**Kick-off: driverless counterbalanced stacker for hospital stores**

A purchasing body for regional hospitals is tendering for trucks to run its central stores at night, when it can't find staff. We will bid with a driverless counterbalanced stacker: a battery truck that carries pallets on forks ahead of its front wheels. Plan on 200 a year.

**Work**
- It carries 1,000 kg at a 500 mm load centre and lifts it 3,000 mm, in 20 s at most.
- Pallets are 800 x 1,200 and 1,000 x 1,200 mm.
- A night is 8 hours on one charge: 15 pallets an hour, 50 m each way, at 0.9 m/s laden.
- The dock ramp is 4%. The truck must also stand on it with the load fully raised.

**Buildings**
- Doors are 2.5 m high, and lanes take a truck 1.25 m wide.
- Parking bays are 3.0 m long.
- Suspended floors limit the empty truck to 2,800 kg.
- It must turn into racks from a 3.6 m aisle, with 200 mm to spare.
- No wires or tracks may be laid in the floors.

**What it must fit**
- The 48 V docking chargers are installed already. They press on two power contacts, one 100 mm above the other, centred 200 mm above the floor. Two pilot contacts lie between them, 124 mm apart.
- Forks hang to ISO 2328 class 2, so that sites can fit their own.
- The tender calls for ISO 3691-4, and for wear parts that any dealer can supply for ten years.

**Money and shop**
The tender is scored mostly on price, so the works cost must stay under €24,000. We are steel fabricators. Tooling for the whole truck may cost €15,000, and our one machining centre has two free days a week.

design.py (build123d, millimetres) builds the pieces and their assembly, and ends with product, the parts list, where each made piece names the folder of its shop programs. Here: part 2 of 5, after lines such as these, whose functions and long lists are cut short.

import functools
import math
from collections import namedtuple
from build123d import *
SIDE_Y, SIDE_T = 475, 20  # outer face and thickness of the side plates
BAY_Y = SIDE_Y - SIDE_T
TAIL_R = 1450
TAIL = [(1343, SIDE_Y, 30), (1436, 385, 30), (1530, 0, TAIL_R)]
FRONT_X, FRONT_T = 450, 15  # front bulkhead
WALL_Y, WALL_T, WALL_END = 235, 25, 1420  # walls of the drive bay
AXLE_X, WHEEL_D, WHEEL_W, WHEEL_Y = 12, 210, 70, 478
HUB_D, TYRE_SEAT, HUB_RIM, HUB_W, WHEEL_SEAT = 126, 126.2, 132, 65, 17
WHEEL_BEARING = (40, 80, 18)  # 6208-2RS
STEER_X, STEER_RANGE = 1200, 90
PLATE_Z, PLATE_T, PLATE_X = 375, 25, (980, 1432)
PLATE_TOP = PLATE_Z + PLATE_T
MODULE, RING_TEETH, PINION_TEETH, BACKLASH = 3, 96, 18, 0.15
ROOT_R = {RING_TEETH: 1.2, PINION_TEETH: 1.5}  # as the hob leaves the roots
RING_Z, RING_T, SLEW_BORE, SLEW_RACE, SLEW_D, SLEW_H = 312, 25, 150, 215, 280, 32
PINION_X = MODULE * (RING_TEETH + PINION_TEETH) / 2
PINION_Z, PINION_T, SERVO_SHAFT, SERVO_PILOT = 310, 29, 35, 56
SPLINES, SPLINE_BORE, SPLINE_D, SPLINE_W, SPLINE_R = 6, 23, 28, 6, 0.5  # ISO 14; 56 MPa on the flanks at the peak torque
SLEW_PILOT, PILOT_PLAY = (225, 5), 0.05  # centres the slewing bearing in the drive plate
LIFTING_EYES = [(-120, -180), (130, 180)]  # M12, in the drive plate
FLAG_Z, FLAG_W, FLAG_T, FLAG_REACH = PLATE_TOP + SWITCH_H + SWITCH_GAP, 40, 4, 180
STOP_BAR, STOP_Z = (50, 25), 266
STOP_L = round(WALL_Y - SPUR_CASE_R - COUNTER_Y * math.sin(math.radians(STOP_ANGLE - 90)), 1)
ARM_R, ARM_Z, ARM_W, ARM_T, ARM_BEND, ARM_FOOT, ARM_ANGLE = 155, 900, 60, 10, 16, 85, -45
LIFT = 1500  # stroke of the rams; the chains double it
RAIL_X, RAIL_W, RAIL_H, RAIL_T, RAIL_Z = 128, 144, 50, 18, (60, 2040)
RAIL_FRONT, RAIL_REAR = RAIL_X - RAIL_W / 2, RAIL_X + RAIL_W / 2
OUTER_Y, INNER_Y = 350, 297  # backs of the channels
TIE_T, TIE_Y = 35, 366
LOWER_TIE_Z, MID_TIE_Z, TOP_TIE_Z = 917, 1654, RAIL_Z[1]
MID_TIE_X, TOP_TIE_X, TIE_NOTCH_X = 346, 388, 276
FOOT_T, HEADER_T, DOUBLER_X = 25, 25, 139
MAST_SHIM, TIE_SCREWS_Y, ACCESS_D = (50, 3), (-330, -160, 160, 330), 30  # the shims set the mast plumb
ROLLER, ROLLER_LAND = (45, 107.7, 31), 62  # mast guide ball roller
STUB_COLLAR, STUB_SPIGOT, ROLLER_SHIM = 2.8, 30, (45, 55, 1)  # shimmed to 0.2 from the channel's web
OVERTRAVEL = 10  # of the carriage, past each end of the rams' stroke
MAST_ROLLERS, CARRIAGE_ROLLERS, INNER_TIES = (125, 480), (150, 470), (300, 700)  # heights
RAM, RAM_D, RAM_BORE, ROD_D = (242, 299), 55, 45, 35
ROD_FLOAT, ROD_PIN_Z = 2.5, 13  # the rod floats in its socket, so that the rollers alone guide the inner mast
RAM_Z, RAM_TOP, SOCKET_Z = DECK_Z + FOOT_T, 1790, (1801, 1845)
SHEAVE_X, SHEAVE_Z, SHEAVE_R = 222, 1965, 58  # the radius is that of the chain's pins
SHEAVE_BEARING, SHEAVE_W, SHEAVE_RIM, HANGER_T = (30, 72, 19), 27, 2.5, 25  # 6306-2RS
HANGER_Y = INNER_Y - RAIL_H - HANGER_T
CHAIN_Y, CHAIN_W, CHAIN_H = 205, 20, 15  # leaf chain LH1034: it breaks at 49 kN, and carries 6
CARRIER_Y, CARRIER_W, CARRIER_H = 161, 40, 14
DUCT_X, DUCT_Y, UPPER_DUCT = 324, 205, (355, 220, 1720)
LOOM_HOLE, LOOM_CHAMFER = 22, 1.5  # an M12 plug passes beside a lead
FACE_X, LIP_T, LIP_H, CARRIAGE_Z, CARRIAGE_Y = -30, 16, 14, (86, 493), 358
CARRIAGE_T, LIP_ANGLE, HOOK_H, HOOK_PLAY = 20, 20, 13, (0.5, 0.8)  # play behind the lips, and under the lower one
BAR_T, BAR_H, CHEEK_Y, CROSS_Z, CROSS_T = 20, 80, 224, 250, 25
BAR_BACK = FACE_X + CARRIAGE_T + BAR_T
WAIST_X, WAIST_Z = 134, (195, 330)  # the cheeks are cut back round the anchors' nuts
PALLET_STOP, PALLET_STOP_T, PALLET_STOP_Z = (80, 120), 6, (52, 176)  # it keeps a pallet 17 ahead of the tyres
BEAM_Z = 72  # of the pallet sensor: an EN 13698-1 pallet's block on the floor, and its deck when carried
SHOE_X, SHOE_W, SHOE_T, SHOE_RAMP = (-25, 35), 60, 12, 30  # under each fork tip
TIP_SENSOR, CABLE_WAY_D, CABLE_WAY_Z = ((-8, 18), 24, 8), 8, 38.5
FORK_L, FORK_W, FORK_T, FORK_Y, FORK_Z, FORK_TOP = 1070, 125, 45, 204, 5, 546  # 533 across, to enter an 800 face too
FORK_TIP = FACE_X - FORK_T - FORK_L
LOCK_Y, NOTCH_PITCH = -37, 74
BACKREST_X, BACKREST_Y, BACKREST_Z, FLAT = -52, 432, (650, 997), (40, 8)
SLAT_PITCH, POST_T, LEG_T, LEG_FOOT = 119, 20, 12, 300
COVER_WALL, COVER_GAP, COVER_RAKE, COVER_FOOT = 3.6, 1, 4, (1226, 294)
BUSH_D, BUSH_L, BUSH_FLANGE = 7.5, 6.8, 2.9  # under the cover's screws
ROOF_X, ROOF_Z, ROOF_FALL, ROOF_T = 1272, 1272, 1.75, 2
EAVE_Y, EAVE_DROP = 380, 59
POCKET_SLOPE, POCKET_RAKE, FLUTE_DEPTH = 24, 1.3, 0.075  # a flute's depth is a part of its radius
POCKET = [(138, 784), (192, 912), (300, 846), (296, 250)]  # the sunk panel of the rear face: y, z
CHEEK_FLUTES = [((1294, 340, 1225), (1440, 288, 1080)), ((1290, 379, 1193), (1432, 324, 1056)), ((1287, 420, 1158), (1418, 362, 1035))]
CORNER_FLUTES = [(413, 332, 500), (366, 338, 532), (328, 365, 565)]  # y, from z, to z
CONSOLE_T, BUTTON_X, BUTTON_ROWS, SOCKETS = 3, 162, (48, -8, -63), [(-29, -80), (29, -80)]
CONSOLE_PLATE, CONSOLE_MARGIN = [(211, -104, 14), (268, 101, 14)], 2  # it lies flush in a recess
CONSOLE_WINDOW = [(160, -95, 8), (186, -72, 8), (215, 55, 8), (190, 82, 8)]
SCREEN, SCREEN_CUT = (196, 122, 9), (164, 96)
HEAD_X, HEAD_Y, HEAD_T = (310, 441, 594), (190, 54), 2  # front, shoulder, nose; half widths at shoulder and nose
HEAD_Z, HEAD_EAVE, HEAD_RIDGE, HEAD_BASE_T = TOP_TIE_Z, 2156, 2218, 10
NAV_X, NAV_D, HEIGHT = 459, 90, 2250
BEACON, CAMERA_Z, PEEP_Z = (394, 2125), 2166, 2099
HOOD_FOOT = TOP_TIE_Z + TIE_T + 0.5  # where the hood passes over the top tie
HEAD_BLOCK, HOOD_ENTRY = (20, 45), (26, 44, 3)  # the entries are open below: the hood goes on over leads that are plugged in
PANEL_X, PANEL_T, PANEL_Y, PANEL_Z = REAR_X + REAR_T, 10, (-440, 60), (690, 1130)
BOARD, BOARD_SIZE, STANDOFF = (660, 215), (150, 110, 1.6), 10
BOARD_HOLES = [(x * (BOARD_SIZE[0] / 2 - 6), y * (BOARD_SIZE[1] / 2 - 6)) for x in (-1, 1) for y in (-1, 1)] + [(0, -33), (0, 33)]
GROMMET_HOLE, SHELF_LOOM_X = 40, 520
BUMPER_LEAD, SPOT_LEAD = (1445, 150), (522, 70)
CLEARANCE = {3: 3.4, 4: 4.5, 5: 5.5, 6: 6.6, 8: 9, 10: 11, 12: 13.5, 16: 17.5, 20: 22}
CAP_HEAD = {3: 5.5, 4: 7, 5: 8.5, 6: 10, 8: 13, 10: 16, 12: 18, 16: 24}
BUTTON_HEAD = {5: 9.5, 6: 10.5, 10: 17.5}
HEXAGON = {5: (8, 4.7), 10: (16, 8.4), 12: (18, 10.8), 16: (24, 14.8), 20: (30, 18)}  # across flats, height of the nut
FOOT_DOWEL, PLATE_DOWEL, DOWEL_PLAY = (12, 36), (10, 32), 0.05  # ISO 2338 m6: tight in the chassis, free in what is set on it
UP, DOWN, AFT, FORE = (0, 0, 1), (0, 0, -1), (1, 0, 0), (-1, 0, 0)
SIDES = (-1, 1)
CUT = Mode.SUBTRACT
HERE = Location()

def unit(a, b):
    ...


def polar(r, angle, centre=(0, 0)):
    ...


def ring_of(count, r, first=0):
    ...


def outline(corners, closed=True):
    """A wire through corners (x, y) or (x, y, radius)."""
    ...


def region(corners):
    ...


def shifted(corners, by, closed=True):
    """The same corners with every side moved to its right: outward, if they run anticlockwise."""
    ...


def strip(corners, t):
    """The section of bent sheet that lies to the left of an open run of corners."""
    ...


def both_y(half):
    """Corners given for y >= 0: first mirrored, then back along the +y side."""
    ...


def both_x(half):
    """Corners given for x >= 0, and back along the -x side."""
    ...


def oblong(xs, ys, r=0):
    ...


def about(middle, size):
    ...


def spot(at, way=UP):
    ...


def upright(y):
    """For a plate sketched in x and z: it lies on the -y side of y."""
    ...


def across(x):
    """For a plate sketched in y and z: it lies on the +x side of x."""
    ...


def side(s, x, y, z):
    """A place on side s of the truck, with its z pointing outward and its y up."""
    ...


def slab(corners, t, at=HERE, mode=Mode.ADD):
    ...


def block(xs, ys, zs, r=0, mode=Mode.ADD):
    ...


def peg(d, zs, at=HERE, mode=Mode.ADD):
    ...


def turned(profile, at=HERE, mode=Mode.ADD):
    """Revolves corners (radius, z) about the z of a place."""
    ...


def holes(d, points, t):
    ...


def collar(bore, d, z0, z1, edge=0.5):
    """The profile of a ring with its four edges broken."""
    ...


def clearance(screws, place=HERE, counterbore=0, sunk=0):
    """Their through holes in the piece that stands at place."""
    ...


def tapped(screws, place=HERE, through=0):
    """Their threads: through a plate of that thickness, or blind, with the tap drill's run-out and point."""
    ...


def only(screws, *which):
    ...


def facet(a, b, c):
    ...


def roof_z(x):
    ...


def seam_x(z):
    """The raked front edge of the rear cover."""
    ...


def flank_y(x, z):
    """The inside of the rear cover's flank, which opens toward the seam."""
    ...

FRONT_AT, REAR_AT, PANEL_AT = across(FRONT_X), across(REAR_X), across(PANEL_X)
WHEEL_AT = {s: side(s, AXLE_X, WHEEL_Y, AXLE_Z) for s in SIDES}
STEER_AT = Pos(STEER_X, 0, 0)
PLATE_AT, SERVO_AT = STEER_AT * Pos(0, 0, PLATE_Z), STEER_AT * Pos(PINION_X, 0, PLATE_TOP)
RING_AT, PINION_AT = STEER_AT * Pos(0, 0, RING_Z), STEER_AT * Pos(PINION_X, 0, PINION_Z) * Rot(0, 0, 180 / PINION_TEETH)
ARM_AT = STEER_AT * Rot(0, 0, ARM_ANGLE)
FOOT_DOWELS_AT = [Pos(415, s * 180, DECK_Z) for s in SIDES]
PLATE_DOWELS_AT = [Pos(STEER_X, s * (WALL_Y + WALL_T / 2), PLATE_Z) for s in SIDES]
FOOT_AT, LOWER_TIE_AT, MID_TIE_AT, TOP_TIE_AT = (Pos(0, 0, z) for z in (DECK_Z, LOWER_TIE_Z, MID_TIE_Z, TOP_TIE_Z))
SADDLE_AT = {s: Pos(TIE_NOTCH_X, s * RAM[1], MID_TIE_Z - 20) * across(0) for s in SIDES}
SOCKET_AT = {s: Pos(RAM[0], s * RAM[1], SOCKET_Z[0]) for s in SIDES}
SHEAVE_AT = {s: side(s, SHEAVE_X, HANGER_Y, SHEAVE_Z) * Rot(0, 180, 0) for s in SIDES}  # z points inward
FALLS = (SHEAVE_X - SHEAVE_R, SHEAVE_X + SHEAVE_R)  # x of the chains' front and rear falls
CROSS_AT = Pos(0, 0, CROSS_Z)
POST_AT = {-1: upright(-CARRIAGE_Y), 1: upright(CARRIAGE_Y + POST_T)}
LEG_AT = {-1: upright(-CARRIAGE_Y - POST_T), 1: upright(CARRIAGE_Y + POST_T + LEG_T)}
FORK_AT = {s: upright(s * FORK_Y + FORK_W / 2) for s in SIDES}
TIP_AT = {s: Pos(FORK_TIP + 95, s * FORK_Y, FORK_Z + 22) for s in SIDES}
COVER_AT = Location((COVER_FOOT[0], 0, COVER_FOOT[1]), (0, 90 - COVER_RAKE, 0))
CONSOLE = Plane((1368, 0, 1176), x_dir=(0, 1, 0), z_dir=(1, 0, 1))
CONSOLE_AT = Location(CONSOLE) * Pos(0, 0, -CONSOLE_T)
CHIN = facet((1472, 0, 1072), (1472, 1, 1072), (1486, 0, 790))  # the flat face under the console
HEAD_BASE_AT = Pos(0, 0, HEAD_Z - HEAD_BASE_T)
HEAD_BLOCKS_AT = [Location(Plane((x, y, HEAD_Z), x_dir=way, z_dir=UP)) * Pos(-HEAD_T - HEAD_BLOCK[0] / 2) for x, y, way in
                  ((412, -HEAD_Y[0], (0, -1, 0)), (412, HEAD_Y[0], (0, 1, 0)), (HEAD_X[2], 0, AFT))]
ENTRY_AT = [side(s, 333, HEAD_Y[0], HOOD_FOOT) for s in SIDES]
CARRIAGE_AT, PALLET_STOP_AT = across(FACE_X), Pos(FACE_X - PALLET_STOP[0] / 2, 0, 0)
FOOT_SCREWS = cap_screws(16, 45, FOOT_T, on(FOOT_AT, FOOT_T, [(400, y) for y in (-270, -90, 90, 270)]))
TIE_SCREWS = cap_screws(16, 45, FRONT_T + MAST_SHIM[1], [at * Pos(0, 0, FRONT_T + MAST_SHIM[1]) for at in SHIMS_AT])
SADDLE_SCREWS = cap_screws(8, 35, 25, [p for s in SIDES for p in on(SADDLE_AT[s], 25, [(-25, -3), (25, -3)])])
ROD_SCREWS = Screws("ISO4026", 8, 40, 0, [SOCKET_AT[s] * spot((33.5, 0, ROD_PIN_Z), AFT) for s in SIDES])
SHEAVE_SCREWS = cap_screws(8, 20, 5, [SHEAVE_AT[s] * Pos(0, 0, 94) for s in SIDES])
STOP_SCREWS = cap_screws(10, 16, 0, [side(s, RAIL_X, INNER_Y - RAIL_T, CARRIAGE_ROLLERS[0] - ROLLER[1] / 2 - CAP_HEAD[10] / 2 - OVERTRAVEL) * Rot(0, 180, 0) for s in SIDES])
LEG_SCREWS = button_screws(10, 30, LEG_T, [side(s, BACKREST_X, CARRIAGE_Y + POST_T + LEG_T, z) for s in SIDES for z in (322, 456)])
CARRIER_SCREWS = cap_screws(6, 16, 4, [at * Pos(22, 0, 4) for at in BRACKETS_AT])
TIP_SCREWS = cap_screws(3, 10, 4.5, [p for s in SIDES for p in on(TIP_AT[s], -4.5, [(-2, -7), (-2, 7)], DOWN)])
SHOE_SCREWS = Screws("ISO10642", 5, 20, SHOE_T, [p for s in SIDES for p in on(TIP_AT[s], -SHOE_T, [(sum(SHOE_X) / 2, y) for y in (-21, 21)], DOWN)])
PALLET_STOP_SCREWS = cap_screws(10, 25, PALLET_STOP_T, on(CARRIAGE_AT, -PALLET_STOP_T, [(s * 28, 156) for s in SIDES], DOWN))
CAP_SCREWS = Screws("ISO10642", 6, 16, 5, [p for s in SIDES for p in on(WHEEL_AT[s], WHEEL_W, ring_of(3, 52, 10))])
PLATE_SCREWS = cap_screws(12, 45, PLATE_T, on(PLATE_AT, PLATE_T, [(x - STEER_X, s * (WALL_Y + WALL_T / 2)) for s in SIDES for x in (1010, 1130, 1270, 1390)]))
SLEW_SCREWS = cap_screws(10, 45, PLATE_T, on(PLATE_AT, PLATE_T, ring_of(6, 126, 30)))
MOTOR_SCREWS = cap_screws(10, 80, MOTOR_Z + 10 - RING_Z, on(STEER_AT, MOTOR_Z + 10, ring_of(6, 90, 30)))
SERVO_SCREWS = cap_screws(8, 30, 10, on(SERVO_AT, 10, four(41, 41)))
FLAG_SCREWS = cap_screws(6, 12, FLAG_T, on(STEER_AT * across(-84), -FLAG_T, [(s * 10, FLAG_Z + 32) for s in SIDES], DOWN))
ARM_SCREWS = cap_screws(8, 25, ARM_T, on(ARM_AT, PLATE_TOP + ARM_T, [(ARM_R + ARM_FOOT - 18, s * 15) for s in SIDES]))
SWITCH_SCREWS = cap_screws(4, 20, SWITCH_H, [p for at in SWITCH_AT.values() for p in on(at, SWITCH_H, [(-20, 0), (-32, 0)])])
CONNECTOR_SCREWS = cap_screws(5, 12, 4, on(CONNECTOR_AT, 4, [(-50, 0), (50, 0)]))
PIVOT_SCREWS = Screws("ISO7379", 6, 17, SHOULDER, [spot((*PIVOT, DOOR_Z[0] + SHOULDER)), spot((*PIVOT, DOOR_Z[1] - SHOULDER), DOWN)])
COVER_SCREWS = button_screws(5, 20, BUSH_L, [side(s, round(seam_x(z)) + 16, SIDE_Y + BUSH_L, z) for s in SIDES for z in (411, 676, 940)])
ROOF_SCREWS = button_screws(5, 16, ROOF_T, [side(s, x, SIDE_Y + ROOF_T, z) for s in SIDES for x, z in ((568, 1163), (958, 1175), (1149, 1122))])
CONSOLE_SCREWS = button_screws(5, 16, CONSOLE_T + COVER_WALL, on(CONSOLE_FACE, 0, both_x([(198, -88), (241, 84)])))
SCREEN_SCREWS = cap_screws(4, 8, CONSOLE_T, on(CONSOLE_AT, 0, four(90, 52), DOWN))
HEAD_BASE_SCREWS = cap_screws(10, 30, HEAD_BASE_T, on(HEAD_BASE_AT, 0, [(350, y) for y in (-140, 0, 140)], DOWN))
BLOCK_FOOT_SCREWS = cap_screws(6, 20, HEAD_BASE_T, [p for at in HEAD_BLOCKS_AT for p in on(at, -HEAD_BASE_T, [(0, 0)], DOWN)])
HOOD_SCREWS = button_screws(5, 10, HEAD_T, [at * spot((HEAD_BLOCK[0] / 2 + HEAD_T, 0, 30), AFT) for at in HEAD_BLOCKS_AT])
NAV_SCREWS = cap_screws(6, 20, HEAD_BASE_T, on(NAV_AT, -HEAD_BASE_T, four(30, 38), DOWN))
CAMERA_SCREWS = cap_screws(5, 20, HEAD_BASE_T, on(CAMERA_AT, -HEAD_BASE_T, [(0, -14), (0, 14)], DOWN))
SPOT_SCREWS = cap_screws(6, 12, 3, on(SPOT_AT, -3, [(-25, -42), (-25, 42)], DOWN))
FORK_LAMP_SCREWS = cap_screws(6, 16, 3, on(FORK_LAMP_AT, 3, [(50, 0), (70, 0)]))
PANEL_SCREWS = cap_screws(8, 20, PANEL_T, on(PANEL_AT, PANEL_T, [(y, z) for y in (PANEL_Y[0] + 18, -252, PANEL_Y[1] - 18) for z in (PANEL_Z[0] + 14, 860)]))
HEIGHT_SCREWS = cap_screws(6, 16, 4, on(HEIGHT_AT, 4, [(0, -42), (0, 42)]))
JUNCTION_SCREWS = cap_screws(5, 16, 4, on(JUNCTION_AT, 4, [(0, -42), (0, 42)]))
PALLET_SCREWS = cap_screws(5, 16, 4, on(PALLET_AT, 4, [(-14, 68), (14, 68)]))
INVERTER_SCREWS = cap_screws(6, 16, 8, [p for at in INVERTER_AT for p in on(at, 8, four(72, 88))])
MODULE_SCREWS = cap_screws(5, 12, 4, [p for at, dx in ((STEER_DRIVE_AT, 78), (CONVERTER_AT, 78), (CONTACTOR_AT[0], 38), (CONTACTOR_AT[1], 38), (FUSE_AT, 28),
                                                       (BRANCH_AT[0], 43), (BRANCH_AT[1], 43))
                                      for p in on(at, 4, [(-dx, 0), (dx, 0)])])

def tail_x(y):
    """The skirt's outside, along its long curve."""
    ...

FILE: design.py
def make_power_panel():
    with BuildPart() as panel:
        block(PANEL_Y, PANEL_Z, (0, PANEL_T), 8)
        clearance(PANEL_SCREWS, PANEL_AT)
        tapped(INVERTER_SCREWS, PANEL_AT, PANEL_T)
        tapped(MODULE_SCREWS, PANEL_AT, PANEL_T)
    return panel.part


def make_control_board():
    w, h, t = BOARD_SIZE
    with BuildPart() as board:
        block(about(0, w), about(0, h), (0, t))
        holes(3.2, BOARD_HOLES, t)
    return board.part


# ---------------------------------------------------------------- covers


def flute(normal, a, b, inset, radius):
    """The room of a shallow round flute from a to b."""
    r, length = radius + inset, (b - a).length
    capsule = Plane.XZ * region([(0, -r), (r, -r, r - 0.001), (r, length + r, r - 0.001), (0, length + r)])
    return Plane(a + normal * (1 - FLUTE_DEPTH) * radius, x_dir=(b - a).cross(normal).cross(b - a), z_dir=b - a) * Solid.revolve(capsule, 360, Axis.Z)


def pocket_cell(sides, inset):
    """The room that lies within sloping walls, each from one corner of the sunk panel to the next."""
    cell = Solid.make_box(120, 760, 760, Plane((1400, -380, 220)))
    for ends in sides:
        a, b = (Vector(tail_x(y) + COVER_GAP + COVER_WALL, y, z) for y, z in ends)
        inward = (b - a).cross(Vector(TAIL_R, (a.Y + b.Y) / 2)).normalized()
        normal = inward.cross(b - a).normalized()
        cell = cell.split(Plane(a, z_dir=normal + inward * math.tan(math.radians(POCKET_SLOPE))).offset(-inset), Keep.TOP)
    return cell


def crease(body, edge):
    a, b = [f.normal_at(edge @ 0.5) for f in body.faces() if any(edge.is_same(e) for e in f.edges())]
    return a.get_angle(b)


@functools.cache
def cover_body(inset):
    """The rear cover as a solid: its outside at an inset of 0, and its inside, the forming tool, at the wall's thickness."""
    out = COVER_GAP + COVER_WALL - inset

    def level(z, corner):
        half = [(1000, flank_y(1000, z) - COVER_GAP), (corner, flank_y(corner, z) - COVER_GAP, TAIL[0][2]), *TAIL[1:]]
        return Pos(0, 0, z) * outline(shifted(both_y(half), out))

    body = Solid.make_loft([level(200, TAIL[0][0]), level(460, TAIL[0][0]), level(910, 1250), level(1350, 1250)], ruled=True)
    cheeks = {s: facet((ROOF_X, s * 321, ROOF_Z), (1476, s * 250, 1068), (1444, s * 388, 980)) for s in SIDES}
    facets = [facet((ROOF_X, 0, ROOF_Z), (0, 0, roof_z(0)), (ROOF_X, 1, ROOF_Z)), CONSOLE]
    for s in SIDES:
        facets += [facet((ROOF_X, s * EAVE_Y, ROOF_Z), (0, s * EAVE_Y, roof_z(0)), (ROOF_X, s * 480, ROOF_Z - EAVE_DROP)), cheeks[s],
                   facet((1172, s * 480, 1208), (1252, s * 480, 1140), (1268, s * 321, 1274))]
    for plane in [*facets, CHIN]:
        body = body.split(plane.offset(-inset), Keep.BOTTOM)
    body = body.fillet(12 - inset, [e for e in body.edges() if min((e @ 0).Z, (e @ 1).Z) > 930 and (e @ 0.5).X > 1001 and crease(body, e) > 3])
    floor, spread = CONSOLE_MARGIN + inset * math.tan(math.radians(POCKET_SLOPE / 2)), 1 / math.tan(math.radians(POCKET_SLOPE))
    body -= Solid.make_loft([CONSOLE_AT * Pos(0, 0, rise - inset) * outline(shifted(both_x(CONSOLE_PLATE), floor + spread * rise)) for rise in (0, CONSOLE_T + 1)], ruled=True)
    # The sunk panel is deepest at its top, and runs out toward the skirt.
    corners = [(-y, z) for y, z in POCKET[::-1]] + POCKET
    sides = list(zip(corners, corners[1:]))
    mouth = pocket_cell(sides[::3], inset) + pocket_cell(sides[:3], inset) + pocket_cell(sides[4:], inset)
    body -= mouth - Pos(tail_x(0) - TAIL_R, 0, 335) * Rot(0, -POCKET_RAKE, 180) * Pos(0, 0, -200) * Solid.make_cylinder(TAIL_R + out, 1000)
    foot = outline(shifted(both_y([(1000, SIDE_Y), *TAIL]), COVER_GAP + COVER_WALL, closed=False), closed=False)
    for s in SIDES:
        for ends in CHEEK_FLUTES:
            a, b = (Vector(x, s * y, z).project_to_plane(cheeks[s]) for x, y, z in ends)
            body -= flute(cheeks[s].z_dir, a, b, inset, 30)
        for y, z0, z1 in CORNER_FLUTES:
            p = Vector(foot.intersect(Plane.XZ.offset(-s * y)).vertices()[0])
            along = foot.tangent_at(p)
            body -= flute(Vector(along.Y, -along.X), p + (0, 0, z0), p + (0, 0, z1), inset, 22)
    return body


def make_rear_cover():
    """It lies as on the forming table, with the raked front edge at z = 0."""
    outside, inside = (COVER_AT.inverse() * cover_body(inset) for inset in (0, COVER_WALL))
    with BuildPart() as cover:
        add(outside)
        add(inside, mode=CUT)
        block((-1200, 0), (-600, 600), (0, 600), mode=Mode.INTERSECT)
        slab(both_x(CONSOLE_WINDOW), 10, COVER_AT.inverse() * CONSOLE_AT * Pos(0, 0, -8), CUT)
        for p in COVER_SCREWS.spots:
            peg(BUSH_D, (-BUSH_L, 1), COVER_AT.inverse() * p, CUT)
        clearance(CONSOLE_SCREWS, COVER_AT)
    return cover.part


def make_top_cover():
    y, drop = SIDE_Y + ROOF_T, EAVE_DROP * (SIDE_Y + ROOF_T - EAVE_Y) / 100
    section = strip(both_x([(y, -260), (y, -drop, 2 * ROOF_T), (EAVE_Y, 0, 2 * ROOF_T)]), ROOF_T)
    start = Pos(FRONT_X, 0, roof_z(FRONT_X)) * Rot(0, -ROOF_FALL, 0) * across(0)
    seam = [(seam_x(z) - 1, z) for z in (1037, 1300)]
    with BuildPart() as cover:
        extrude(start * section, 760, dir=Plane(start).z_dir)
        slab([(400, 1144), (seam_x(1167) - 1.5, 1167, 125), (seam[0][0] - 0.5, 1037), *seam, (1300, 1300), (1300, 900), (400, 900)], 1000, upright(500), CUT)
        clearance(ROOF_SCREWS)
    return cover.part


def make_console_plate():
    with BuildPart() as plate:
        slab(both_x(CONSOLE_PLATE), CONSOLE_T)
        block(about(0, SCREEN_CUT[0]), about(0, SCREEN_CUT[1]), (0, CONSOLE_T), 2, CUT)
        holes(22.5, [(s * BUTTON_X, v) for s in SIDES for v in BUTTON_ROWS], CONSOLE_T)  # IEC 60947-5-1, 22 mm
        holes(12.5, SOCKETS, CONSOLE_T)
        clearance(CONSOLE_SCREWS, CONSOLE_AT)
        clearance(SCREEN_SCREWS, CONSOLE_AT)
    return plate.part


# ---------------------------------------------------------------- load wheels

AXLE_NUT_Z = WHEEL_SEAT + 2 * WHEEL_BEARING[2]
AXLE_ROOT = BAY_Y - WHEEL_Y
AXLE_THREAD, AXLE_RELIEF, AXLE_NUT_H = 40, (37.6, (AXLE_NUT_Z - 1.5, AXLE_NUT_Z + 1.5)), 11  # M40 x 1.5
AXLE_PROFILE = [(0, AXLE_ROOT - 12), (34, AXLE_ROOT - 12), (35, AXLE_ROOT - 11), (35, AXLE_ROOT), (25, AXLE_ROOT), (25, WHEEL_SEAT - 0.5), (24.5, WHEEL_SEAT),
                (20.005, WHEEL_SEAT), (20.005, AXLE_RELIEF[1][0] - 1), (AXLE_THREAD / 2, AXLE_RELIEF[1][0]), *((AXLE_RELIEF[0] / 2, z) for z in AXLE_RELIEF[1]),
                (AXLE_THREAD / 2, AXLE_RELIEF[1][1]), (AXLE_THREAD / 2, 67), (AXLE_THREAD / 2 - 1, 68), (0, 68)]  # bearing seats k6
HUB_PROFILE = [(35.5, 0), (HUB_RIM / 2 - 0.5, 0), (HUB_RIM / 2, 0.5), (HUB_RIM / 2, WHEEL_W - HUB_W), (TYRE_SEAT / 2, WHEEL_W - HUB_W),
               (TYRE_SEAT / 2, HUB_W - 1), (HUB_D / 2 - 1, HUB_W), (41, HUB_W), (39.99, HUB_W - 1),
               (39.99, WHEEL_SEAT), (35, WHEEL_SEAT), (35, 0.5)]  # tight in the tyre's band; bearing seat N7
CAP_PROFILE = [(35, AXLE_NUT_Z), (39.4, AXLE_NUT_Z), (39.9, AXLE_NUT_Z + 0.5), (39.9, HUB_W), (HUB_RIM / 2, HUB_W), (HUB_RIM / 2, WHEEL_W - 0.5), (HUB_RIM / 2 - 0.5, WHEEL_W),
               (37, WHEEL_W), (35, WHEEL_W - 2)]


def make_stub_axle():
    with BuildPart() as axle:
        turned(AXLE_PROFILE)
    return axle.part


def make_wheel_hub():
    with BuildPart() as hub:
        turned(HUB_PROFILE)
        tapped(only(CAP_SCREWS, 0, 1, 2), WHEEL_AT[-1])
    return hub.part


def make_wheel_cap():
    with BuildPart() as cap:
        turned(CAP_PROFILE)
        clearance(only(CAP_SCREWS, 0, 1, 2), WHEEL_AT[-1])
    return cap.part


# ---------------------------------------------------------------- drive and steering

RING_PROFILE = collar(SLEW_BORE, MODULE * (RING_TEETH + 2), 0, RING_T)
PINION_PROFILE = collar(SPLINE_BORE, MODULE * (PINION_TEETH + 2), 0, PINION_T)
KEY = 6  # DIN 6885
END_WASHER_D, END_WASHER_T = 46, 5


def tooth_gap(teeth):
    """One gap of a 20 degree involute wheel; tooth 0 is centred on +x."""
    pitch_r, angle = MODULE * teeth / 2, math.radians(20)
    base, root, tip = pitch_r * math.cos(angle), pitch_r - 1.25 * MODULE, pitch_r + MODULE + 1
    involute = lambda r: math.tan(math.acos(min(base / r, 1))) - math.acos(min(base / r, 1))
    half = lambda r: math.degrees((math.pi * MODULE / 2 + BACKLASH) / (2 * pitch_r) + involute(r) - involute(pitch_r))
    low, middle = max(base, root), 180 / teeth
    flanks = [[Vector(*polar(r, middle + s * half(r))) for r in (low, (low + tip) / 2, tip)] for s in SIDES]
    feet = [Vector(*polar(root, middle + s * half(root))) for s in SIDES]
    edges = [Edge.make_three_point_arc(*f) for f in flanks] + [Edge.make_line(flanks[0][2], flanks[1][2]), Edge.make_line(*feet)]
    gap = Face(Wire(edges + [Edge.make_line(a, f[0]) for a, f in zip(feet, flanks) if low > root]))
    return gap.fillet_2d(ROOT_R[teeth], gap.vertices().sort_by_distance((0, 0, 0))[:2])


def cut_teeth(teeth, width):
    extrude([Rot(0, 0, 360 * k / teeth) * tooth_gap(teeth) for k in range(teeth)], width, dir=UP, mode=CUT)


def make_ring_gear():
    with BuildPart() as gear:
        turned(RING_PROFILE)
        cut_teeth(RING_TEETH, RING_T)
        clearance(MOTOR_SCREWS, RING_AT)
    return gear.part


def spline_star(d, w):
    """The corners of the splines; they meet inside the bore."""
    spline = [(w / 2 / math.tan(math.pi / SPLINES), -w / 2, 0), (d / 2, -w / 2, SPLINE_R), (d / 2, w / 2, SPLINE_R)]
    return [(*tuple(Vector(x, y).rotate(Axis.Z, 360 * k / SPLINES))[:2], r) for k in range(SPLINES) for x, y, r in spline]


PINION_SPLINES = spline_star(SPLINE_D + 0.4, SPLINE_W)


def make_pinion():
    with BuildPart() as pinion:
        turned(PINION_PROFILE)
        cut_teeth(PINION_TEETH, PINION_T)
        slab(PINION_SPLINES, PINION_T, mode=CUT)
    return pinion.part


def make_end_washer():
    with BuildPart() as washer:
        peg(END_WASHER_D, (0, END_WASHER_T))
        holes(CLEARANCE[8], [(0, 0)], END_WASHER_T)
    return washer.part


def make_steering_stop():
    with BuildPart() as bar:
        block(about(0, STOP_BAR[0]), (0, STOP_L), (0, STOP_BAR[1]))
    return bar.part


def make_cable_arm():
    """It holds the drive unit's leads on the steering axis, and takes their weight off the terminals."""
    section = strip([(-ARM_W / 2 - 5, ARM_Z), (ARM_R, ARM_Z, ARM_BEND), (ARM_R, PLATE_TOP, ARM_BEND + ARM_T), (ARM_R + ARM_FOOT, PLATE_TOP)], ARM_T)
    with BuildPart() as arm:
        extrude(upright(ARM_W / 2) * section, ARM_W, dir=(0, -1, 0))
        peg(GROMMET_HOLE, (ARM_Z, ARM_Z + ARM_T), mode=CUT)
        clearance(ARM_SCREWS, ARM_AT)
        tapped(CONNECTOR_SCREWS, ARM_AT, ARM_T)
    return arm.part


def make_drive_plate():
    with BuildPart() as plate:
        block([x - STEER_X for x in PLATE_X], about(0, 2 * (WALL_Y + WALL_T) + 14), (0, PLATE_T), 15)
        holes(SLEW_PILOT[0], [(0, 0)], PLATE_T)
        holes(PLATE_DOWEL[0] + DOWEL_PLAY, [(0, at.position.Y) for at in PLATE_DOWELS_AT], PLATE_T)
        holes(12, LIFTING_EYES, PLATE_T)
        holes(SERVO_PILOT, [(PINION_X, 0)], PLATE_T)
        clearance(PLATE_SCREWS, PLATE_AT)
        clearance(SLEW_SCREWS, PLATE_AT)
        tapped(SERVO_SCREWS, PLATE_AT, PLATE_T)
        tapped(ARM_SCREWS, PLATE_AT, PLATE_T)
        tapped(SWITCH_SCREWS, PLATE_AT)
    return plate.part


def make_steering_flag():
    section = strip([(-FLAG_REACH, FLAG_Z), (-84, FLAG_Z, 2 * FLAG_T), (-84, FLAG_Z + 44)], FLAG_T)
    with BuildPart() as flag:
        extrude(upright(FLAG_W / 2) * section, FLAG_W, dir=(0, -1, 0))
        clearance(FLAG_SCREWS, STEER_AT)
    return flag.part


# ---------------------------------------------------------------- mast

STUB_PROFILE = [(0, -RAIL_T + 3), (STUB_SPIGOT / 2 - 1.1, -RAIL_T + 3), (STUB_SPIGOT / 2 - 0.1, -RAIL_T + 4), (STUB_SPIGOT / 2 - 0.1, 0), (ROLLER_SHIM[1] / 2, 0),
                (ROLLER_SHIM[1] / 2, STUB_COLLAR), (ROLLER[0] / 2 + 0.01, STUB_COLLAR), (ROLLER[0] / 2 + 0.01, 30.5), (ROLLER[0] / 2 - 1, 31.5), (0, 31.5)]
BEARING_Z = HANGER_Y - CHAIN_Y - SHEAVE_BEARING[2] / 2  # along the sheave pin, from the hanger inward
SHEAVE_ENDS, PIN_END = about(HANGER_Y - CHAIN_Y, SHEAVE_W), 89
SHEAVE_PIN_PROFILE = [(0, -17), (11.4, -17), (12.4, -16), (12.4, 0), (19, 0), (19, BEARING_Z), (15.005, BEARING_Z), (15.005, BEARING_Z + 18),
                      (14.97, BEARING_Z + 19), (14.97, PIN_END - 2), (14, PIN_END - 1), (0, PIN_END - 1)]
SHEAVE_PROFILE = [(32, SHEAVE_ENDS[0]), (60, SHEAVE_ENDS[0]), (60, SHEAVE_ENDS[0] + SHEAVE_RIM), (SHEAVE_R - CHAIN_H / 2, SHEAVE_ENDS[0] + SHEAVE_RIM),
                  (SHEAVE_R - CHAIN_H / 2, SHEAVE_ENDS[1] - SHEAVE_RIM), (60, SHEAVE_ENDS[1] - SHEAVE_RIM), (60, SHEAVE_ENDS[1]), (37, SHEAVE_ENDS[1]),
                  (35.99, SHEAVE_ENDS[1] - 1), (35.99, BEARING_Z), (32, BEARING_Z)]  # bearing seat N7; its shoulder and the hanger shut the sheave in
SLEEVE_PROFILE = collar(30, 38, BEARING_Z + SHEAVE_BEARING[2], PIN_END)
GUIDE_GROOVE = about(HANGER_Y - CARRIER_Y, CARRIER_W + 2)
GUIDE_PROFILE = [(19.6, SHEAVE_ENDS[1] + 0.5), (64, SHEAVE_ENDS[1] + 0.5), (64, GUIDE_GROOVE[0]), (SHEAVE_R - CARRIER_H / 2, GUIDE_GROOVE[0]),
                 (SHEAVE_R - CARRIER_H / 2, GUIDE_GROOVE[1]), (70, GUIDE_GROOVE[1]), (70, PIN_END - 1.5), (69, PIN_END - 0.5), (19.6, PIN_END - 0.5),
                 (19.1, PIN_END - 1), (19.1, SHEAVE_ENDS[1] + 1)]
SOCKET_DEPTH = 26
SOCKET_R = ROD_D / 2 + ROD_FLOAT
SOCKET_PROFILE = [(SOCKET_R + 1, 0), (32, 0), (33, 1), (33, 43), (32, 44), (5, 44), (5, SOCKET_DEPTH), (SOCKET_R, SOCKET_DEPTH), (SOCKET_R, 1)]
RAIL_SECTION = both_x([(RAIL_W / 2, 0), (RAIL_W / 2, RAIL_H), (RAIL_W / 2 - RAIL_T, RAIL_H), (RAIL_W / 2 - RAIL_T, RAIL_T)])


def rail_at(s, y):
    """A channel with its back at y, open toward the middle of the truck."""
    return Pos(RAIL_X, s * y, 0) * Rot(0, 0, 90 + 90 * s)


def make_outer_rail():
    with BuildPart() as rail:
        slab(RAIL_SECTION, RAIL_Z[1] - RAIL_Z[0], Pos(0, 0, RAIL_Z[0]))
        peg(18, (-1, RAIL_T + 1), spot((0, 0, RAIL_Z[1] - 28), (0, 1, 0)), CUT)  # for a lifting hook
    return rail.part


def make_inner_rail():
    with BuildPart() as rail:
        slab(RAIL_SECTION, RAIL_Z[1] - RAIL_Z[0], Pos(0, 0, RAIL_Z[0]))
        for z in MAST_ROLLERS:
            peg(STUB_SPIGOT, (-1, RAIL_T + 1), spot((0, 0, z), (0, 1, 0)), CUT)
        tapped(only(STOP_SCREWS, 0), rail_at(-1, INNER_Y), RAIL_T)
    return rail.part


def make_mast_foot():
    half = [(RAIL_REAR + 10, INNER_Y + 2), (RAIL_REAR, INNER_Y + 2), (RAIL_REAR, TIE_Y), (FRONT_X - 12, TIE_Y, 10)]
    with BuildPart() as foot:
        slab(both_y(half), FOOT_T)
        holes(25, [(RAM[0], s * RAM[1]) for s in SIDES], FOOT_T)
        holes(FOOT_DOWEL[0] + DOWEL_PLAY, [tuple(at.position)[:2] for at in FOOT_DOWELS_AT], FOOT_T)
        clearance(FOOT_SCREWS, FOOT_AT)
        tapped(HEIGHT_SCREWS, FOOT_AT)
    return foot.part


def make_mast_gusset():
    with BuildPart() as gusset:
        slab([(RAIL_REAR, RAM_Z), (420, RAM_Z), (420, RAM_Z + 20), (RAIL_REAR + 20, 225), (RAIL_REAR, 225)], 15)
    return gusset.part


TIE_THROAT = [(252, 262, 10), (TIE_NOTCH_X, 262)]  # clear of the inner mast, and notched for the rams
LOOM_HOLES = [(DUCT_X, s * (DUCT_Y + dy)) for s in SIDES for dy in (-14, 14)]


def loom_holes(points, way):
    """They are chamfered where the leads bend away: above (1) or below (-1)."""
    r, z = LOOM_HOLE / 2, TIE_T / 2
    for x, y in points:
        turned([(0, -z), (r, -z), (r, z - LOOM_CHAMFER), (r + LOOM_CHAMFER, z), (0, z)], spot((x, y, z), (0, 0, way)), CUT)


def make_lower_tie():
    half = [*TIE_THROAT, (TIE_NOTCH_X, OUTER_Y + 8), (DOUBLER_X, OUTER_Y + 8), (DOUBLER_X, OUTER_Y), (78, OUTER_Y), (78, OUTER_Y + 14), (100, 380), (FRONT_X - MAST_SHIM[1], 380)]
    with BuildPart() as tie:
        slab(both_y(half), TIE_T)
        block((300, 418), (-125, 125), (0, TIE_T), 20, CUT)  # a driver reaches the foot's inner screws through it
        holes(ACCESS_D, [tuple(p.position)[:2] for p in only(FOOT_SCREWS, 0, 3).spots], TIE_T)  # and the outer ones through these
        loom_holes(LOOM_HOLES, -1)
        tapped(TIE_SCREWS, LOWER_TIE_AT)
    return tie.part


def make_doubler():
    with BuildPart() as plate:
        block((DOUBLER_X + 2, TIE_NOTCH_X - 2), (889, 1015), (0, 8))
    return plate.part


def make_middle_tie():
    half = [*TIE_THROAT, (TIE_NOTCH_X, OUTER_Y - 16), (RAIL_REAR, OUTER_Y - 16), (RAIL_REAR, OUTER_Y), (66, OUTER_Y), (66, OUTER_Y + 5), (92, TIE_Y), (MID_TIE_X, TIE_Y, 45)]
    with BuildPart() as tie:
        slab(both_y(half), TIE_T)
        holes(CLEARANCE[16], [(FALLS[1], s * CHAIN_Y) for s in SIDES], TIE_T)
        loom_holes(LOOM_HOLES, 1)
        tapped(only(CARRIER_SCREWS, 2, 3), MID_TIE_AT)
    return tie.part


def make_top_tie():
    with BuildPart() as tie:
        slab(both_y([(300, OUTER_Y - 16, 30), (RAIL_FRONT + 6, OUTER_Y - 16), (RAIL_FRONT + 6, TIE_Y), (TOP_TIE_X, TIE_Y, 110)]), TIE_T)
        loom_holes([(UPPER_DUCT[0], s * UPPER_DUCT[1]) for s in SIDES], 1)
        tapped(HEAD_BASE_SCREWS, TOP_TIE_AT)
        tapped(FORK_LAMP_SCREWS, TOP_TIE_AT)
    return tie.part


def make_ram_saddle():
    with BuildPart() as bar:
        block((-45, 45), (-20, 20), (0, 25))
        clearance(only(SADDLE_SCREWS, 0, 1), SADDLE_AT[-1])
    return bar.part


DUCT, UPPER_DUCT_SIZE, DUCT_WALL = (30, 60), (30, 80), 3


def duct(size, length):
    with BuildPart() as tube:
        block(about(0, size[0]), about(0, size[1]), (0, length), 2 * DUCT_WALL)
        block(about(0, size[0] - 2 * DUCT_WALL), about(0, size[1] - 2 * DUCT_WALL), (0, length), DUCT_WALL, CUT)
    return tube.part


def make_lower_duct():
    return duct(DUCT, MID_TIE_Z - LOWER_TIE_Z - TIE_T)


def make_upper_duct():
    return duct(UPPER_DUCT_SIZE, TOP_TIE_Z - UPPER_DUCT[2])


def make_inner_header():
    half = [(RAIL_FRONT, INNER_Y), (RAIL_REAR + 5, INNER_Y, 4), (RAIL_REAR + 5, 331, 20), (277, 331, 25), (277, 190, 20), (250, 150, 20)]
    with BuildPart() as header:
        slab(both_y(half), HEADER_T)
    return header.part


def make_inner_tie():
    with BuildPart() as bar:
        block((-260, 260), (0, 100), (0, 20))
    return bar.part


def make_sheave_hanger():
    with BuildPart() as plate:
        slab([(182, RAIL_Z[1]), (182, SHEAVE_Z - 70, 10), (222, SHEAVE_Z - 70, 20), (264, SHEAVE_Z - 20, 30), (264, RAIL_Z[1])], HANGER_T)
        holes(25, [(SHEAVE_X, SHEAVE_Z)], HANGER_T)
    return plate.part


PUSH_TUBE, VENT_D, VENT_Z, VENT_ANGLE = (60, 6), 6.5, 105, -25


def make_push_tube():
    with BuildPart() as tube:
        peg(PUSH_TUBE[0], (0, RAIL_Z[1] - SOCKET_Z[1]))
        peg(PUSH_TUBE[0] - 2 * PUSH_TUBE[1], (0, RAIL_Z[1] - SOCKET_Z[1]), mode=CUT)
        peg(VENT_D, (0, PUSH_TUBE[0]), Rot(0, 0, VENT_ANGLE) * spot((0, 0, VENT_Z), AFT), CUT)
    return tube.part


def make_ram_socket():
    with BuildPart() as socket:
        turned(SOCKET_PROFILE)
        peg(ROD_SCREWS.d, (-20, 1), SOCKET_AT[-1].inverse() * ROD_SCREWS.spots[0], CUT)
    return socket.part


def make_roller_stub():
    with BuildPart() as stub:
        turned(STUB_PROFILE)
    return stub.part


def make_sheave_pin():
    with BuildPart() as pin:
        turned(SHEAVE_PIN_PROFILE)
        tapped(only(SHEAVE_SCREWS, 0)._replace(grip=6), SHEAVE_AT[-1])
    return pin.part


def make_sheave():
    with BuildPart() as sheave:
        turned(SHEAVE_PROFILE)
    return sheave.part


def make_guide_sleeve():
    with BuildPart() as sleeve:
        turned(SLEEVE_PROFILE)
    return sleeve.part


def make_guide_wheel():
    with BuildPart() as wheel:
        turned(GUIDE_PROFILE)
    return wheel.part


# ---------------------------------------------------------------- carriage, forks and backrest

BAR_ZS = (CARRIAGE_Z[0] + LIP_H + 1, CARRIAGE_Z[1] - LIP_H - 1 - BAR_H)
LOADING_NOTCH = FORK_W / 2 + 3
LIP_SLOPE = math.tan(math.radians(LIP_ANGLE))
LIP_RUN = (CARRIAGE_T - LIP_T) / LIP_SLOPE
FIXTURE_HOLES = [(s * 290, z) for s in SIDES for z in (210, 370)]


def make_carriage_plate():
    z0, z1 = CARRIAGE_Z
    section = [(z0, 0), (z1, 0), (z1, LIP_T), (z1 - LIP_RUN, CARRIAGE_T), (z0 + LIP_RUN, CARRIAGE_T), (z0, LIP_T)]  # ISO 2328 class 2
    with BuildPart() as plate:
        slab(section, 2 * CARRIAGE_Y, across(-CARRIAGE_Y))
        block((-190, 190), (BAR_ZS[0] + BAR_H + 10, BAR_ZS[1] - 10), (0, CARRIAGE_T), 20, CUT)
        block((-LOADING_NOTCH, LOADING_NOTCH), (z0, z0 + 32), (0, CARRIAGE_T), mode=CUT)  # the forks are hung on here
        for y in [s * (FORK_Y - LOCK_Y - k * NOTCH_PITCH) for s in SIDES for k in range(-1, 3)]:
            block(about(y, 16), (z1 - 12, z1), (0, CARRIAGE_T), mode=CUT)
        holes(CLEARANCE[6], FIXTURE_HOLES, CARRIAGE_T)
        tapped(PALLET_STOP_SCREWS, CARRIAGE_AT, CARRIAGE_T)
    return plate.part

def make_pallet_stop():
    """It also bars the loading notch, and shields the pallet sensor, which looks through it."""
    (w, h), t = PALLET_STOP, PALLET_STOP_T
    with BuildPart() as tube:
        block(about(0, w), about(0, h), PALLET_STOP_Z, 2 * t)
        block(about(0, w - 2 * t), about(0, h - 2 * t), PALLET_STOP_Z, t, CUT)
        peg(22, (-w, w), spot((0, 0, BEAM_Z), AFT), CUT)
        clearance(PALLET_STOP_SCREWS, PALLET_STOP_AT)
        for p in PALLET_STOP_SCREWS.spots:
            peg(18, (1, w), PALLET_STOP_AT.inverse() * p, CUT)
    return tube.part


def make_upper_bar():
    with BuildPart() as bar:
        block((-CARRIAGE_Y, CARRIAGE_Y), (0, BAR_H), (0, BAR_T))
    return bar.part


LOWER_BAR_AT = across(FACE_X + CARRIAGE_T) * Pos(0, BAR_ZS[0])


def make_lower_bar():
    with BuildPart() as bar:
        block((-CARRIAGE_Y, CARRIAGE_Y), (0, BAR_H), (0, BAR_T))
        block((-LOADING_NOTCH, LOADING_NOTCH), (0, 17), (0, BAR_T), mode=CUT)
        tapped(PALLET_SCREWS, LOWER_BAR_AT)
    return bar.part


def make_carriage_post():
    z0, z1 = BAR_ZS[0], BAR_ZS[1] + BAR_H
    with BuildPart() as post:
        slab([(FACE_X, z0), (BAR_BACK, z0), (BAR_BACK, z1 + 8, 5), (-74, z1 + 8, 5), (-74, LEG_FOOT), (FACE_X, LEG_FOOT - 25)], POST_T)
        tapped(only(LEG_SCREWS, 0, 1), POST_AT[-1], POST_T)
    return post.part


def make_cheek():
    top, (low, high) = RAIL_Z[1] - LIFT - OVERTRAVEL, WAIST_Z
    waist = [(175, low - 10, 10), (WAIST_X, low + 10, 15), (WAIST_X, high - 10, 15), (175, high + 30, 10)]
    with BuildPart() as cheek:
        slab([(BAR_BACK, 106), (175, 106, 10), *waist, (175, top, 10), (70, top, 10), (BAR_BACK, BAR_ZS[1] + BAR_H - 6)], POST_T)
        holes(STUB_SPIGOT, [(RAIL_X, z) for z in CARRIAGE_ROLLERS], POST_T)
    return cheek.part


def make_chain_bar():
    with BuildPart() as bar:
        slab(both_y([(60, CHEEK_Y), (WAIST_X + 2, CHEEK_Y), (WAIST_X + 2, CHEEK_Y + 16, 5), (195, CHEEK_Y + 16, 15)]), CROSS_T)
        holes(CLEARANCE[16], [(FALLS[0], s * CHAIN_Y) for s in SIDES], CROSS_T)
        tapped(only(CARRIER_SCREWS, 0, 1), CROSS_AT)
        tapped(JUNCTION_SCREWS, CROSS_AT)
    return bar.part


HOOK_X, HOOK_Z = FACE_X + LIP_T + HOOK_PLAY[0], (CARRIAGE_Z[0] - HOOK_PLAY[1], CARRIAGE_Z[1])
HOOK_TIP = HOOK_X + HOOK_H * LIP_SLOPE
FORK_PROFILE = [(FORK_TIP, FORK_Z + 31), (FORK_TIP + 70, FORK_Z + 22), (FORK_TIP + 130, FORK_Z + 22), (-600, FORK_Z), (FACE_X, FORK_Z, 30),
                (FACE_X, 58), (8, 58, 5), (8, HOOK_Z[0] + HOOK_H), (HOOK_TIP, HOOK_Z[0] + HOOK_H), (HOOK_X, HOOK_Z[0]), (FACE_X, HOOK_Z[0]),
                (FACE_X, HOOK_Z[1]), (HOOK_X, HOOK_Z[1]), (HOOK_TIP, HOOK_Z[1] - HOOK_H), (8, HOOK_Z[1] - HOOK_H), (8, FORK_TOP, 8),
                (FACE_X - FORK_T, FORK_TOP, 8), (FACE_X - FORK_T, FORK_Z + FORK_T, 22), (FORK_TIP + 60, FORK_Z + FORK_T), (FORK_TIP, FORK_Z + 40)]
TIP_PLAN = [(FORK_TIP + 130, FORK_W / 2), (FORK_TIP + 75, FORK_W / 2, 90), (FORK_TIP, 30, 30)]
LOCK_AT = {s: Pos(FACE_X + LIP_T / 2, s * FORK_Y + LOCK_Y, FORK_TOP) for s in SIDES}
CABLE_WAY_RISE = CABLE_WAY_Z - TIP_AT[1].position.Z
SHOE_CHANNEL = (TIP_SENSOR[1] + 1, TIP_SENSOR[2] + 0.5)


def make_fork():
    """A bought forging with welded and machined hooks, ISO 2328 class 2A. The tip sensor's lead runs inside the blade."""
    place = FORK_AT[-1].inverse()
    tip = place * TIP_AT[-1]
    with BuildPart() as fork:
        slab(FORK_PROFILE, FORK_W)
        slab(both_y([(FORK_TIP + 130, 80), (FORK_TIP - 20, 80)]) + both_y(TIP_PLAN)[::-1], 100, place * Pos(0, -FORK_Y, 0), CUT)
        peg(20, (-FORK_TOP + CARRIAGE_Z[1] - 1, 1), place * LOCK_AT[-1], CUT)  # M20, for the lock pin
        slab(oblong((4, 32), about(0, CABLE_WAY_D + 1), 4), CABLE_WAY_RISE + 5, tip, CUT)
        peg(CABLE_WAY_D, (20, FORK_L + FORK_T), tip * spot((0, 0, CABLE_WAY_RISE), AFT), CUT)
        tapped(only(TIP_SCREWS, 0, 1), FORK_AT[-1])
        tapped(only(SHOE_SCREWS, 0, 1), FORK_AT[-1])
    return fork.part


def make_tip_shoe():
    """The tip sensor lies in its channel and looks out at the front; the ramps ride over boards both ways."""
    (front, rear), run = SHOE_X, SHOE_T / math.tan(math.radians(SHOE_RAMP))
    with BuildPart() as shoe:
        slab([(front, 0), (front + run, -SHOE_T), (rear - run, -SHOE_T), (rear, 0)], SHOE_W, upright(SHOE_W / 2))
        block(SHOE_X, about(0, SHOE_CHANNEL[0]), (-SHOE_CHANNEL[1], 0), mode=CUT)
        clearance(only(SHOE_SCREWS, 0, 1), TIP_AT[-1])
    return shoe.part


HOOP_R = 55


def make_backrest_hoop():
    """One half of the hoop."""
    z0, z1 = BACKREST_Z
    with BuildPart() as hoop:
        extrude(strip([(0, z0), (BACKREST_Y, z0, HOOP_R + FLAT[1] / 2), (BACKREST_Y, z1, HOOP_R + FLAT[1] / 2), (0, z1)], FLAT[1]), FLAT[0] / 2, both=True)
    return hoop.part


SLAT_L = BACKREST_Z[1] - BACKREST_Z[0] - 2 * FLAT[1]


def make_backrest_slat():
    with BuildPart() as slat:
        block(about(0, FLAT[0]), about(0, FLAT[1]), (0, SLAT_L))
    return slat.part


def make_backrest_leg():
    with BuildPart() as leg:
        block(about(BACKREST_X, FLAT[0]), (LEG_FOOT, BACKREST_Z[0] + 0.2), (0, LEG_T))
        clearance(only(LEG_SCREWS, 0, 1), LEG_AT[-1])
    return leg.part


# ---------------------------------------------------------------- sensor head

HEAD_PLAN = [(HEAD_X[0], HEAD_Y[0]), (HEAD_X[1], HEAD_Y[0], 2 * HEAD_T), (HEAD_X[2], HEAD_Y[1], 22)]


def head_slope(s):
    """The slanted wall of the hood, with x along it and y up."""
    u = unit(HEAD_PLAN[1], HEAD_PLAN[2])
    return Location(Plane((HEAD_X[1], s * HEAD_Y[0], 0), x_dir=(u.X, s * u.Y, 0), z_dir=(s * u.Y, -u.X, 0)))


def make_hood_wall():
    run = math.dist(HEAD_PLAN[1][:2], HEAD_PLAN[2][:2])
    with BuildPart() as wall:
        extrude(Pos(0, 0, HEAD_Z) * strip(both_y(HEAD_PLAN), HEAD_T), HEAD_RIDGE - HEAD_Z - 2.5)
        block((HEAD_X[0] - 1, TOP_TIE_X + 1), (-200, 200), (HEAD_Z - 1, HOOD_FOOT), mode=CUT)
        for s in SIDES:
            block((HEAD_X[0] - 1, HEAD_X[1] + 1), (s * (HEAD_Y[0] - 12), s * 200), (HEAD_EAVE, HEIGHT), mode=CUT)
            slab([(0, HEAD_EAVE), (5, HEAD_EAVE), (run - 10, HEAD_RIDGE - 3.5), (run - 10, HEAD_RIDGE - 2.5), (run - 10, HEIGHT), (0, HEIGHT)], 12, head_slope(s) * Pos(0, 0, -6), CUT)
            peg(12.5, (-HEAD_T - 1, 1), side(s, BEACON[0], HEAD_Y[0], BEACON[1]), CUT)
        for entry in ENTRY_AT:
            slab(oblong(about(0, HOOD_ENTRY[0]), about(0, 2 * HOOD_ENTRY[1]), HOOD_ENTRY[2]), -HEAD_T, entry, CUT)  # for the cables
        slab(oblong(about(0, 42), about(CAMERA_Z, 64), 21), -HEAD_T, across(HEAD_X[2]), CUT)
        peg(15, (-HEAD_T - 1, 1), spot((HEAD_X[2], 0, PEEP_Z), AFT), CUT)
        clearance(HOOD_SCREWS)
    return wall.part


HEAD_GABLE = [(HEAD_Y[0], HEAD_EAVE), (HEAD_Y[1] + 8, HEAD_RIDGE - 2.5)]


def make_hood_roof():
    section = strip([(*c, 2) for c in both_x(HEAD_GABLE)][::-1], HEAD_T)
    with BuildPart() as roof:
        extrude(across(HEAD_X[0]) * section, HEAD_X[2] - HEAD_X[0], dir=AFT)
        for s in SIDES:
            a, b = Vector(HEAD_X[1], s * HEAD_Y[0], HEAD_EAVE), Vector(HEAD_X[2] - 9, s * HEAD_GABLE[1][0], HEAD_GABLE[1][1])
            n = facet(a, b, a + AFT).z_dir.cross(b - a)
            split(bisect_by=Plane(a, z_dir=n if n.X < 0 else -n))
            slab([(b.X, b.Y), (HEAD_X[2], s * HEAD_Y[1], 22), (HEAD_X[2], 0), (HEAD_X[2] + 9, 0), (HEAD_X[2] + 9, b.Y)], 20, Pos(0, 0, HEAD_RIDGE - 10), CUT)
        peg(NAV_D + 3, (HEAD_EAVE, HEIGHT), Pos(NAV_X), CUT)
    return roof.part


def make_hood_front():
    with BuildPart() as plate:
        slab(both_x([(HEAD_Y[0] - HEAD_T, HOOD_FOOT), (HEAD_Y[0] - HEAD_T, HEAD_EAVE + 0.7), (HEAD_GABLE[1][0], HEAD_GABLE[1][1] - 0.2)]), HEAD_T)
    return plate.part


def make_head_base():
    with BuildPart() as plate:
        slab(both_y([(322, 172, 8), (TOP_TIE_X - 8, 172), (TOP_TIE_X, HEAD_Y[0]), *HEAD_PLAN[1:]]), HEAD_BASE_T)
        for screws in (HEAD_BASE_SCREWS, BLOCK_FOOT_SCREWS, NAV_SCREWS, CAMERA_SCREWS):
            clearance(screws, HEAD_BASE_AT)
        tapped(SPOT_SCREWS, HEAD_BASE_AT, HEAD_BASE_T)
        holes(13.5, [SPOT_LEAD], HEAD_BASE_T)  # the blue lamp's lead
    return plate.part


def make_head_block():
    with BuildPart() as bar:
        block(about(0, HEAD_BLOCK[0]), about(0, HEAD_BLOCK[0]), (0, HEAD_BLOCK[1]))
        tapped(only(BLOCK_FOOT_SCREWS, 2), HEAD_BLOCKS_AT[2])
        tapped(only(HOOD_SCREWS, 2), HEAD_BLOCKS_AT[2], HEAD_BLOCK[0])
    return bar.part


# ---------------------------------------------------------------- standard parts


def hexagon(flats, zs, at=HERE, mode=Mode.ADD):
    slab(ring_of(6, flats / math.sqrt(3)), abs(zs[1] - zs[0]), at * Pos(0, 0, min(zs)), mode)


@functools.cache
def make_screw(standard, d, length):
    r, key = d / 2, {3: 2.5, 4: 3, 5: 4, 6: 5, 8: 6, 10: 8, 12: 10, 16: 14}[d]
    shank = [(0, -length), (r - 0.4, -length), (r, -length + 0.4)]
    with BuildPart() as screw:
        if standard == "ISO4762":
            R = CAP_HEAD[d] / 2
            turned([*shank, (r, 0), (R, 0), (R, 0.9 * d), (R - 0.1 * d, d), (0, d)])
            hexagon(key, (0.45 * d, d), mode=CUT)
        elif standard == "ISO7380":
            R, h = BUTTON_HEAD[d] / 2, 0.55 * d
            turned([*shank, (r, 0), (R, 0), (R, 0.15 * h), (0.78 * R, 0.7 * h, d / 2), (0.42 * R, h), (0, h)])
            hexagon(0.6 * d, (0.3 * h, h), mode=CUT)
        elif standard == "ISO10642":
            turned([*shank, (r, -0.62 * d), (1.12 * d, 0), (0, 0)])
            hexagon(0.66 * d, (-0.4 * d, 0), mode=CUT)
        elif standard == "ISO4017":
            turned([*shank, (r, 0), (0, 0)])
            hexagon(HEXAGON[d][0], (0, 0.625 * d))
        elif standard == "ISO4026":
            turned([*shank, (r, 0), (0, 0)])
            hexagon(d / 2, (-0.6 * d, 0), mode=CUT)
        elif standard == "ISO7379":
            turned([*shank, (r, -PIVOT_SCREWS.grip), (4, -PIVOT_SCREWS.grip), (4, 0), (6.5, 0), (6.5, 5.5), (0, 5.5)])
            hexagon(4, (2, 5.5), mode=CUT)
    return screw.part


def fitted(screws):
    return [p * make_screw(*screws[:3]) for p in screws.spots]


def make_nut(d, flats=None, height=None):
    with BuildPart() as nut:
        hexagon(flats or HEXAGON[d][0], (0, height or HEXAGON[d][1]))
        holes(d, [(0, 0)], 30)
    return nut.part


def make_lock_nut(d):  # ISO 7040
    flats, height = HEXAGON[d]
    with BuildPart() as nut:
        hexagon(flats, (0, height))
        turned([(0, height), (0.47 * flats, height), (0.4 * flats, height + 0.3 * d), (0, height + 0.3 * d)])
        holes(d, [(0, 0)], 30)
    return nut.part


def make_ring(bore, d, height, z=0):
    """A washer, a bearing's ring or a seal."""
    with BuildPart() as ring:
        peg(d, (z, z + height))
        peg(bore, (z, z + height), mode=CUT)
    return ring.part
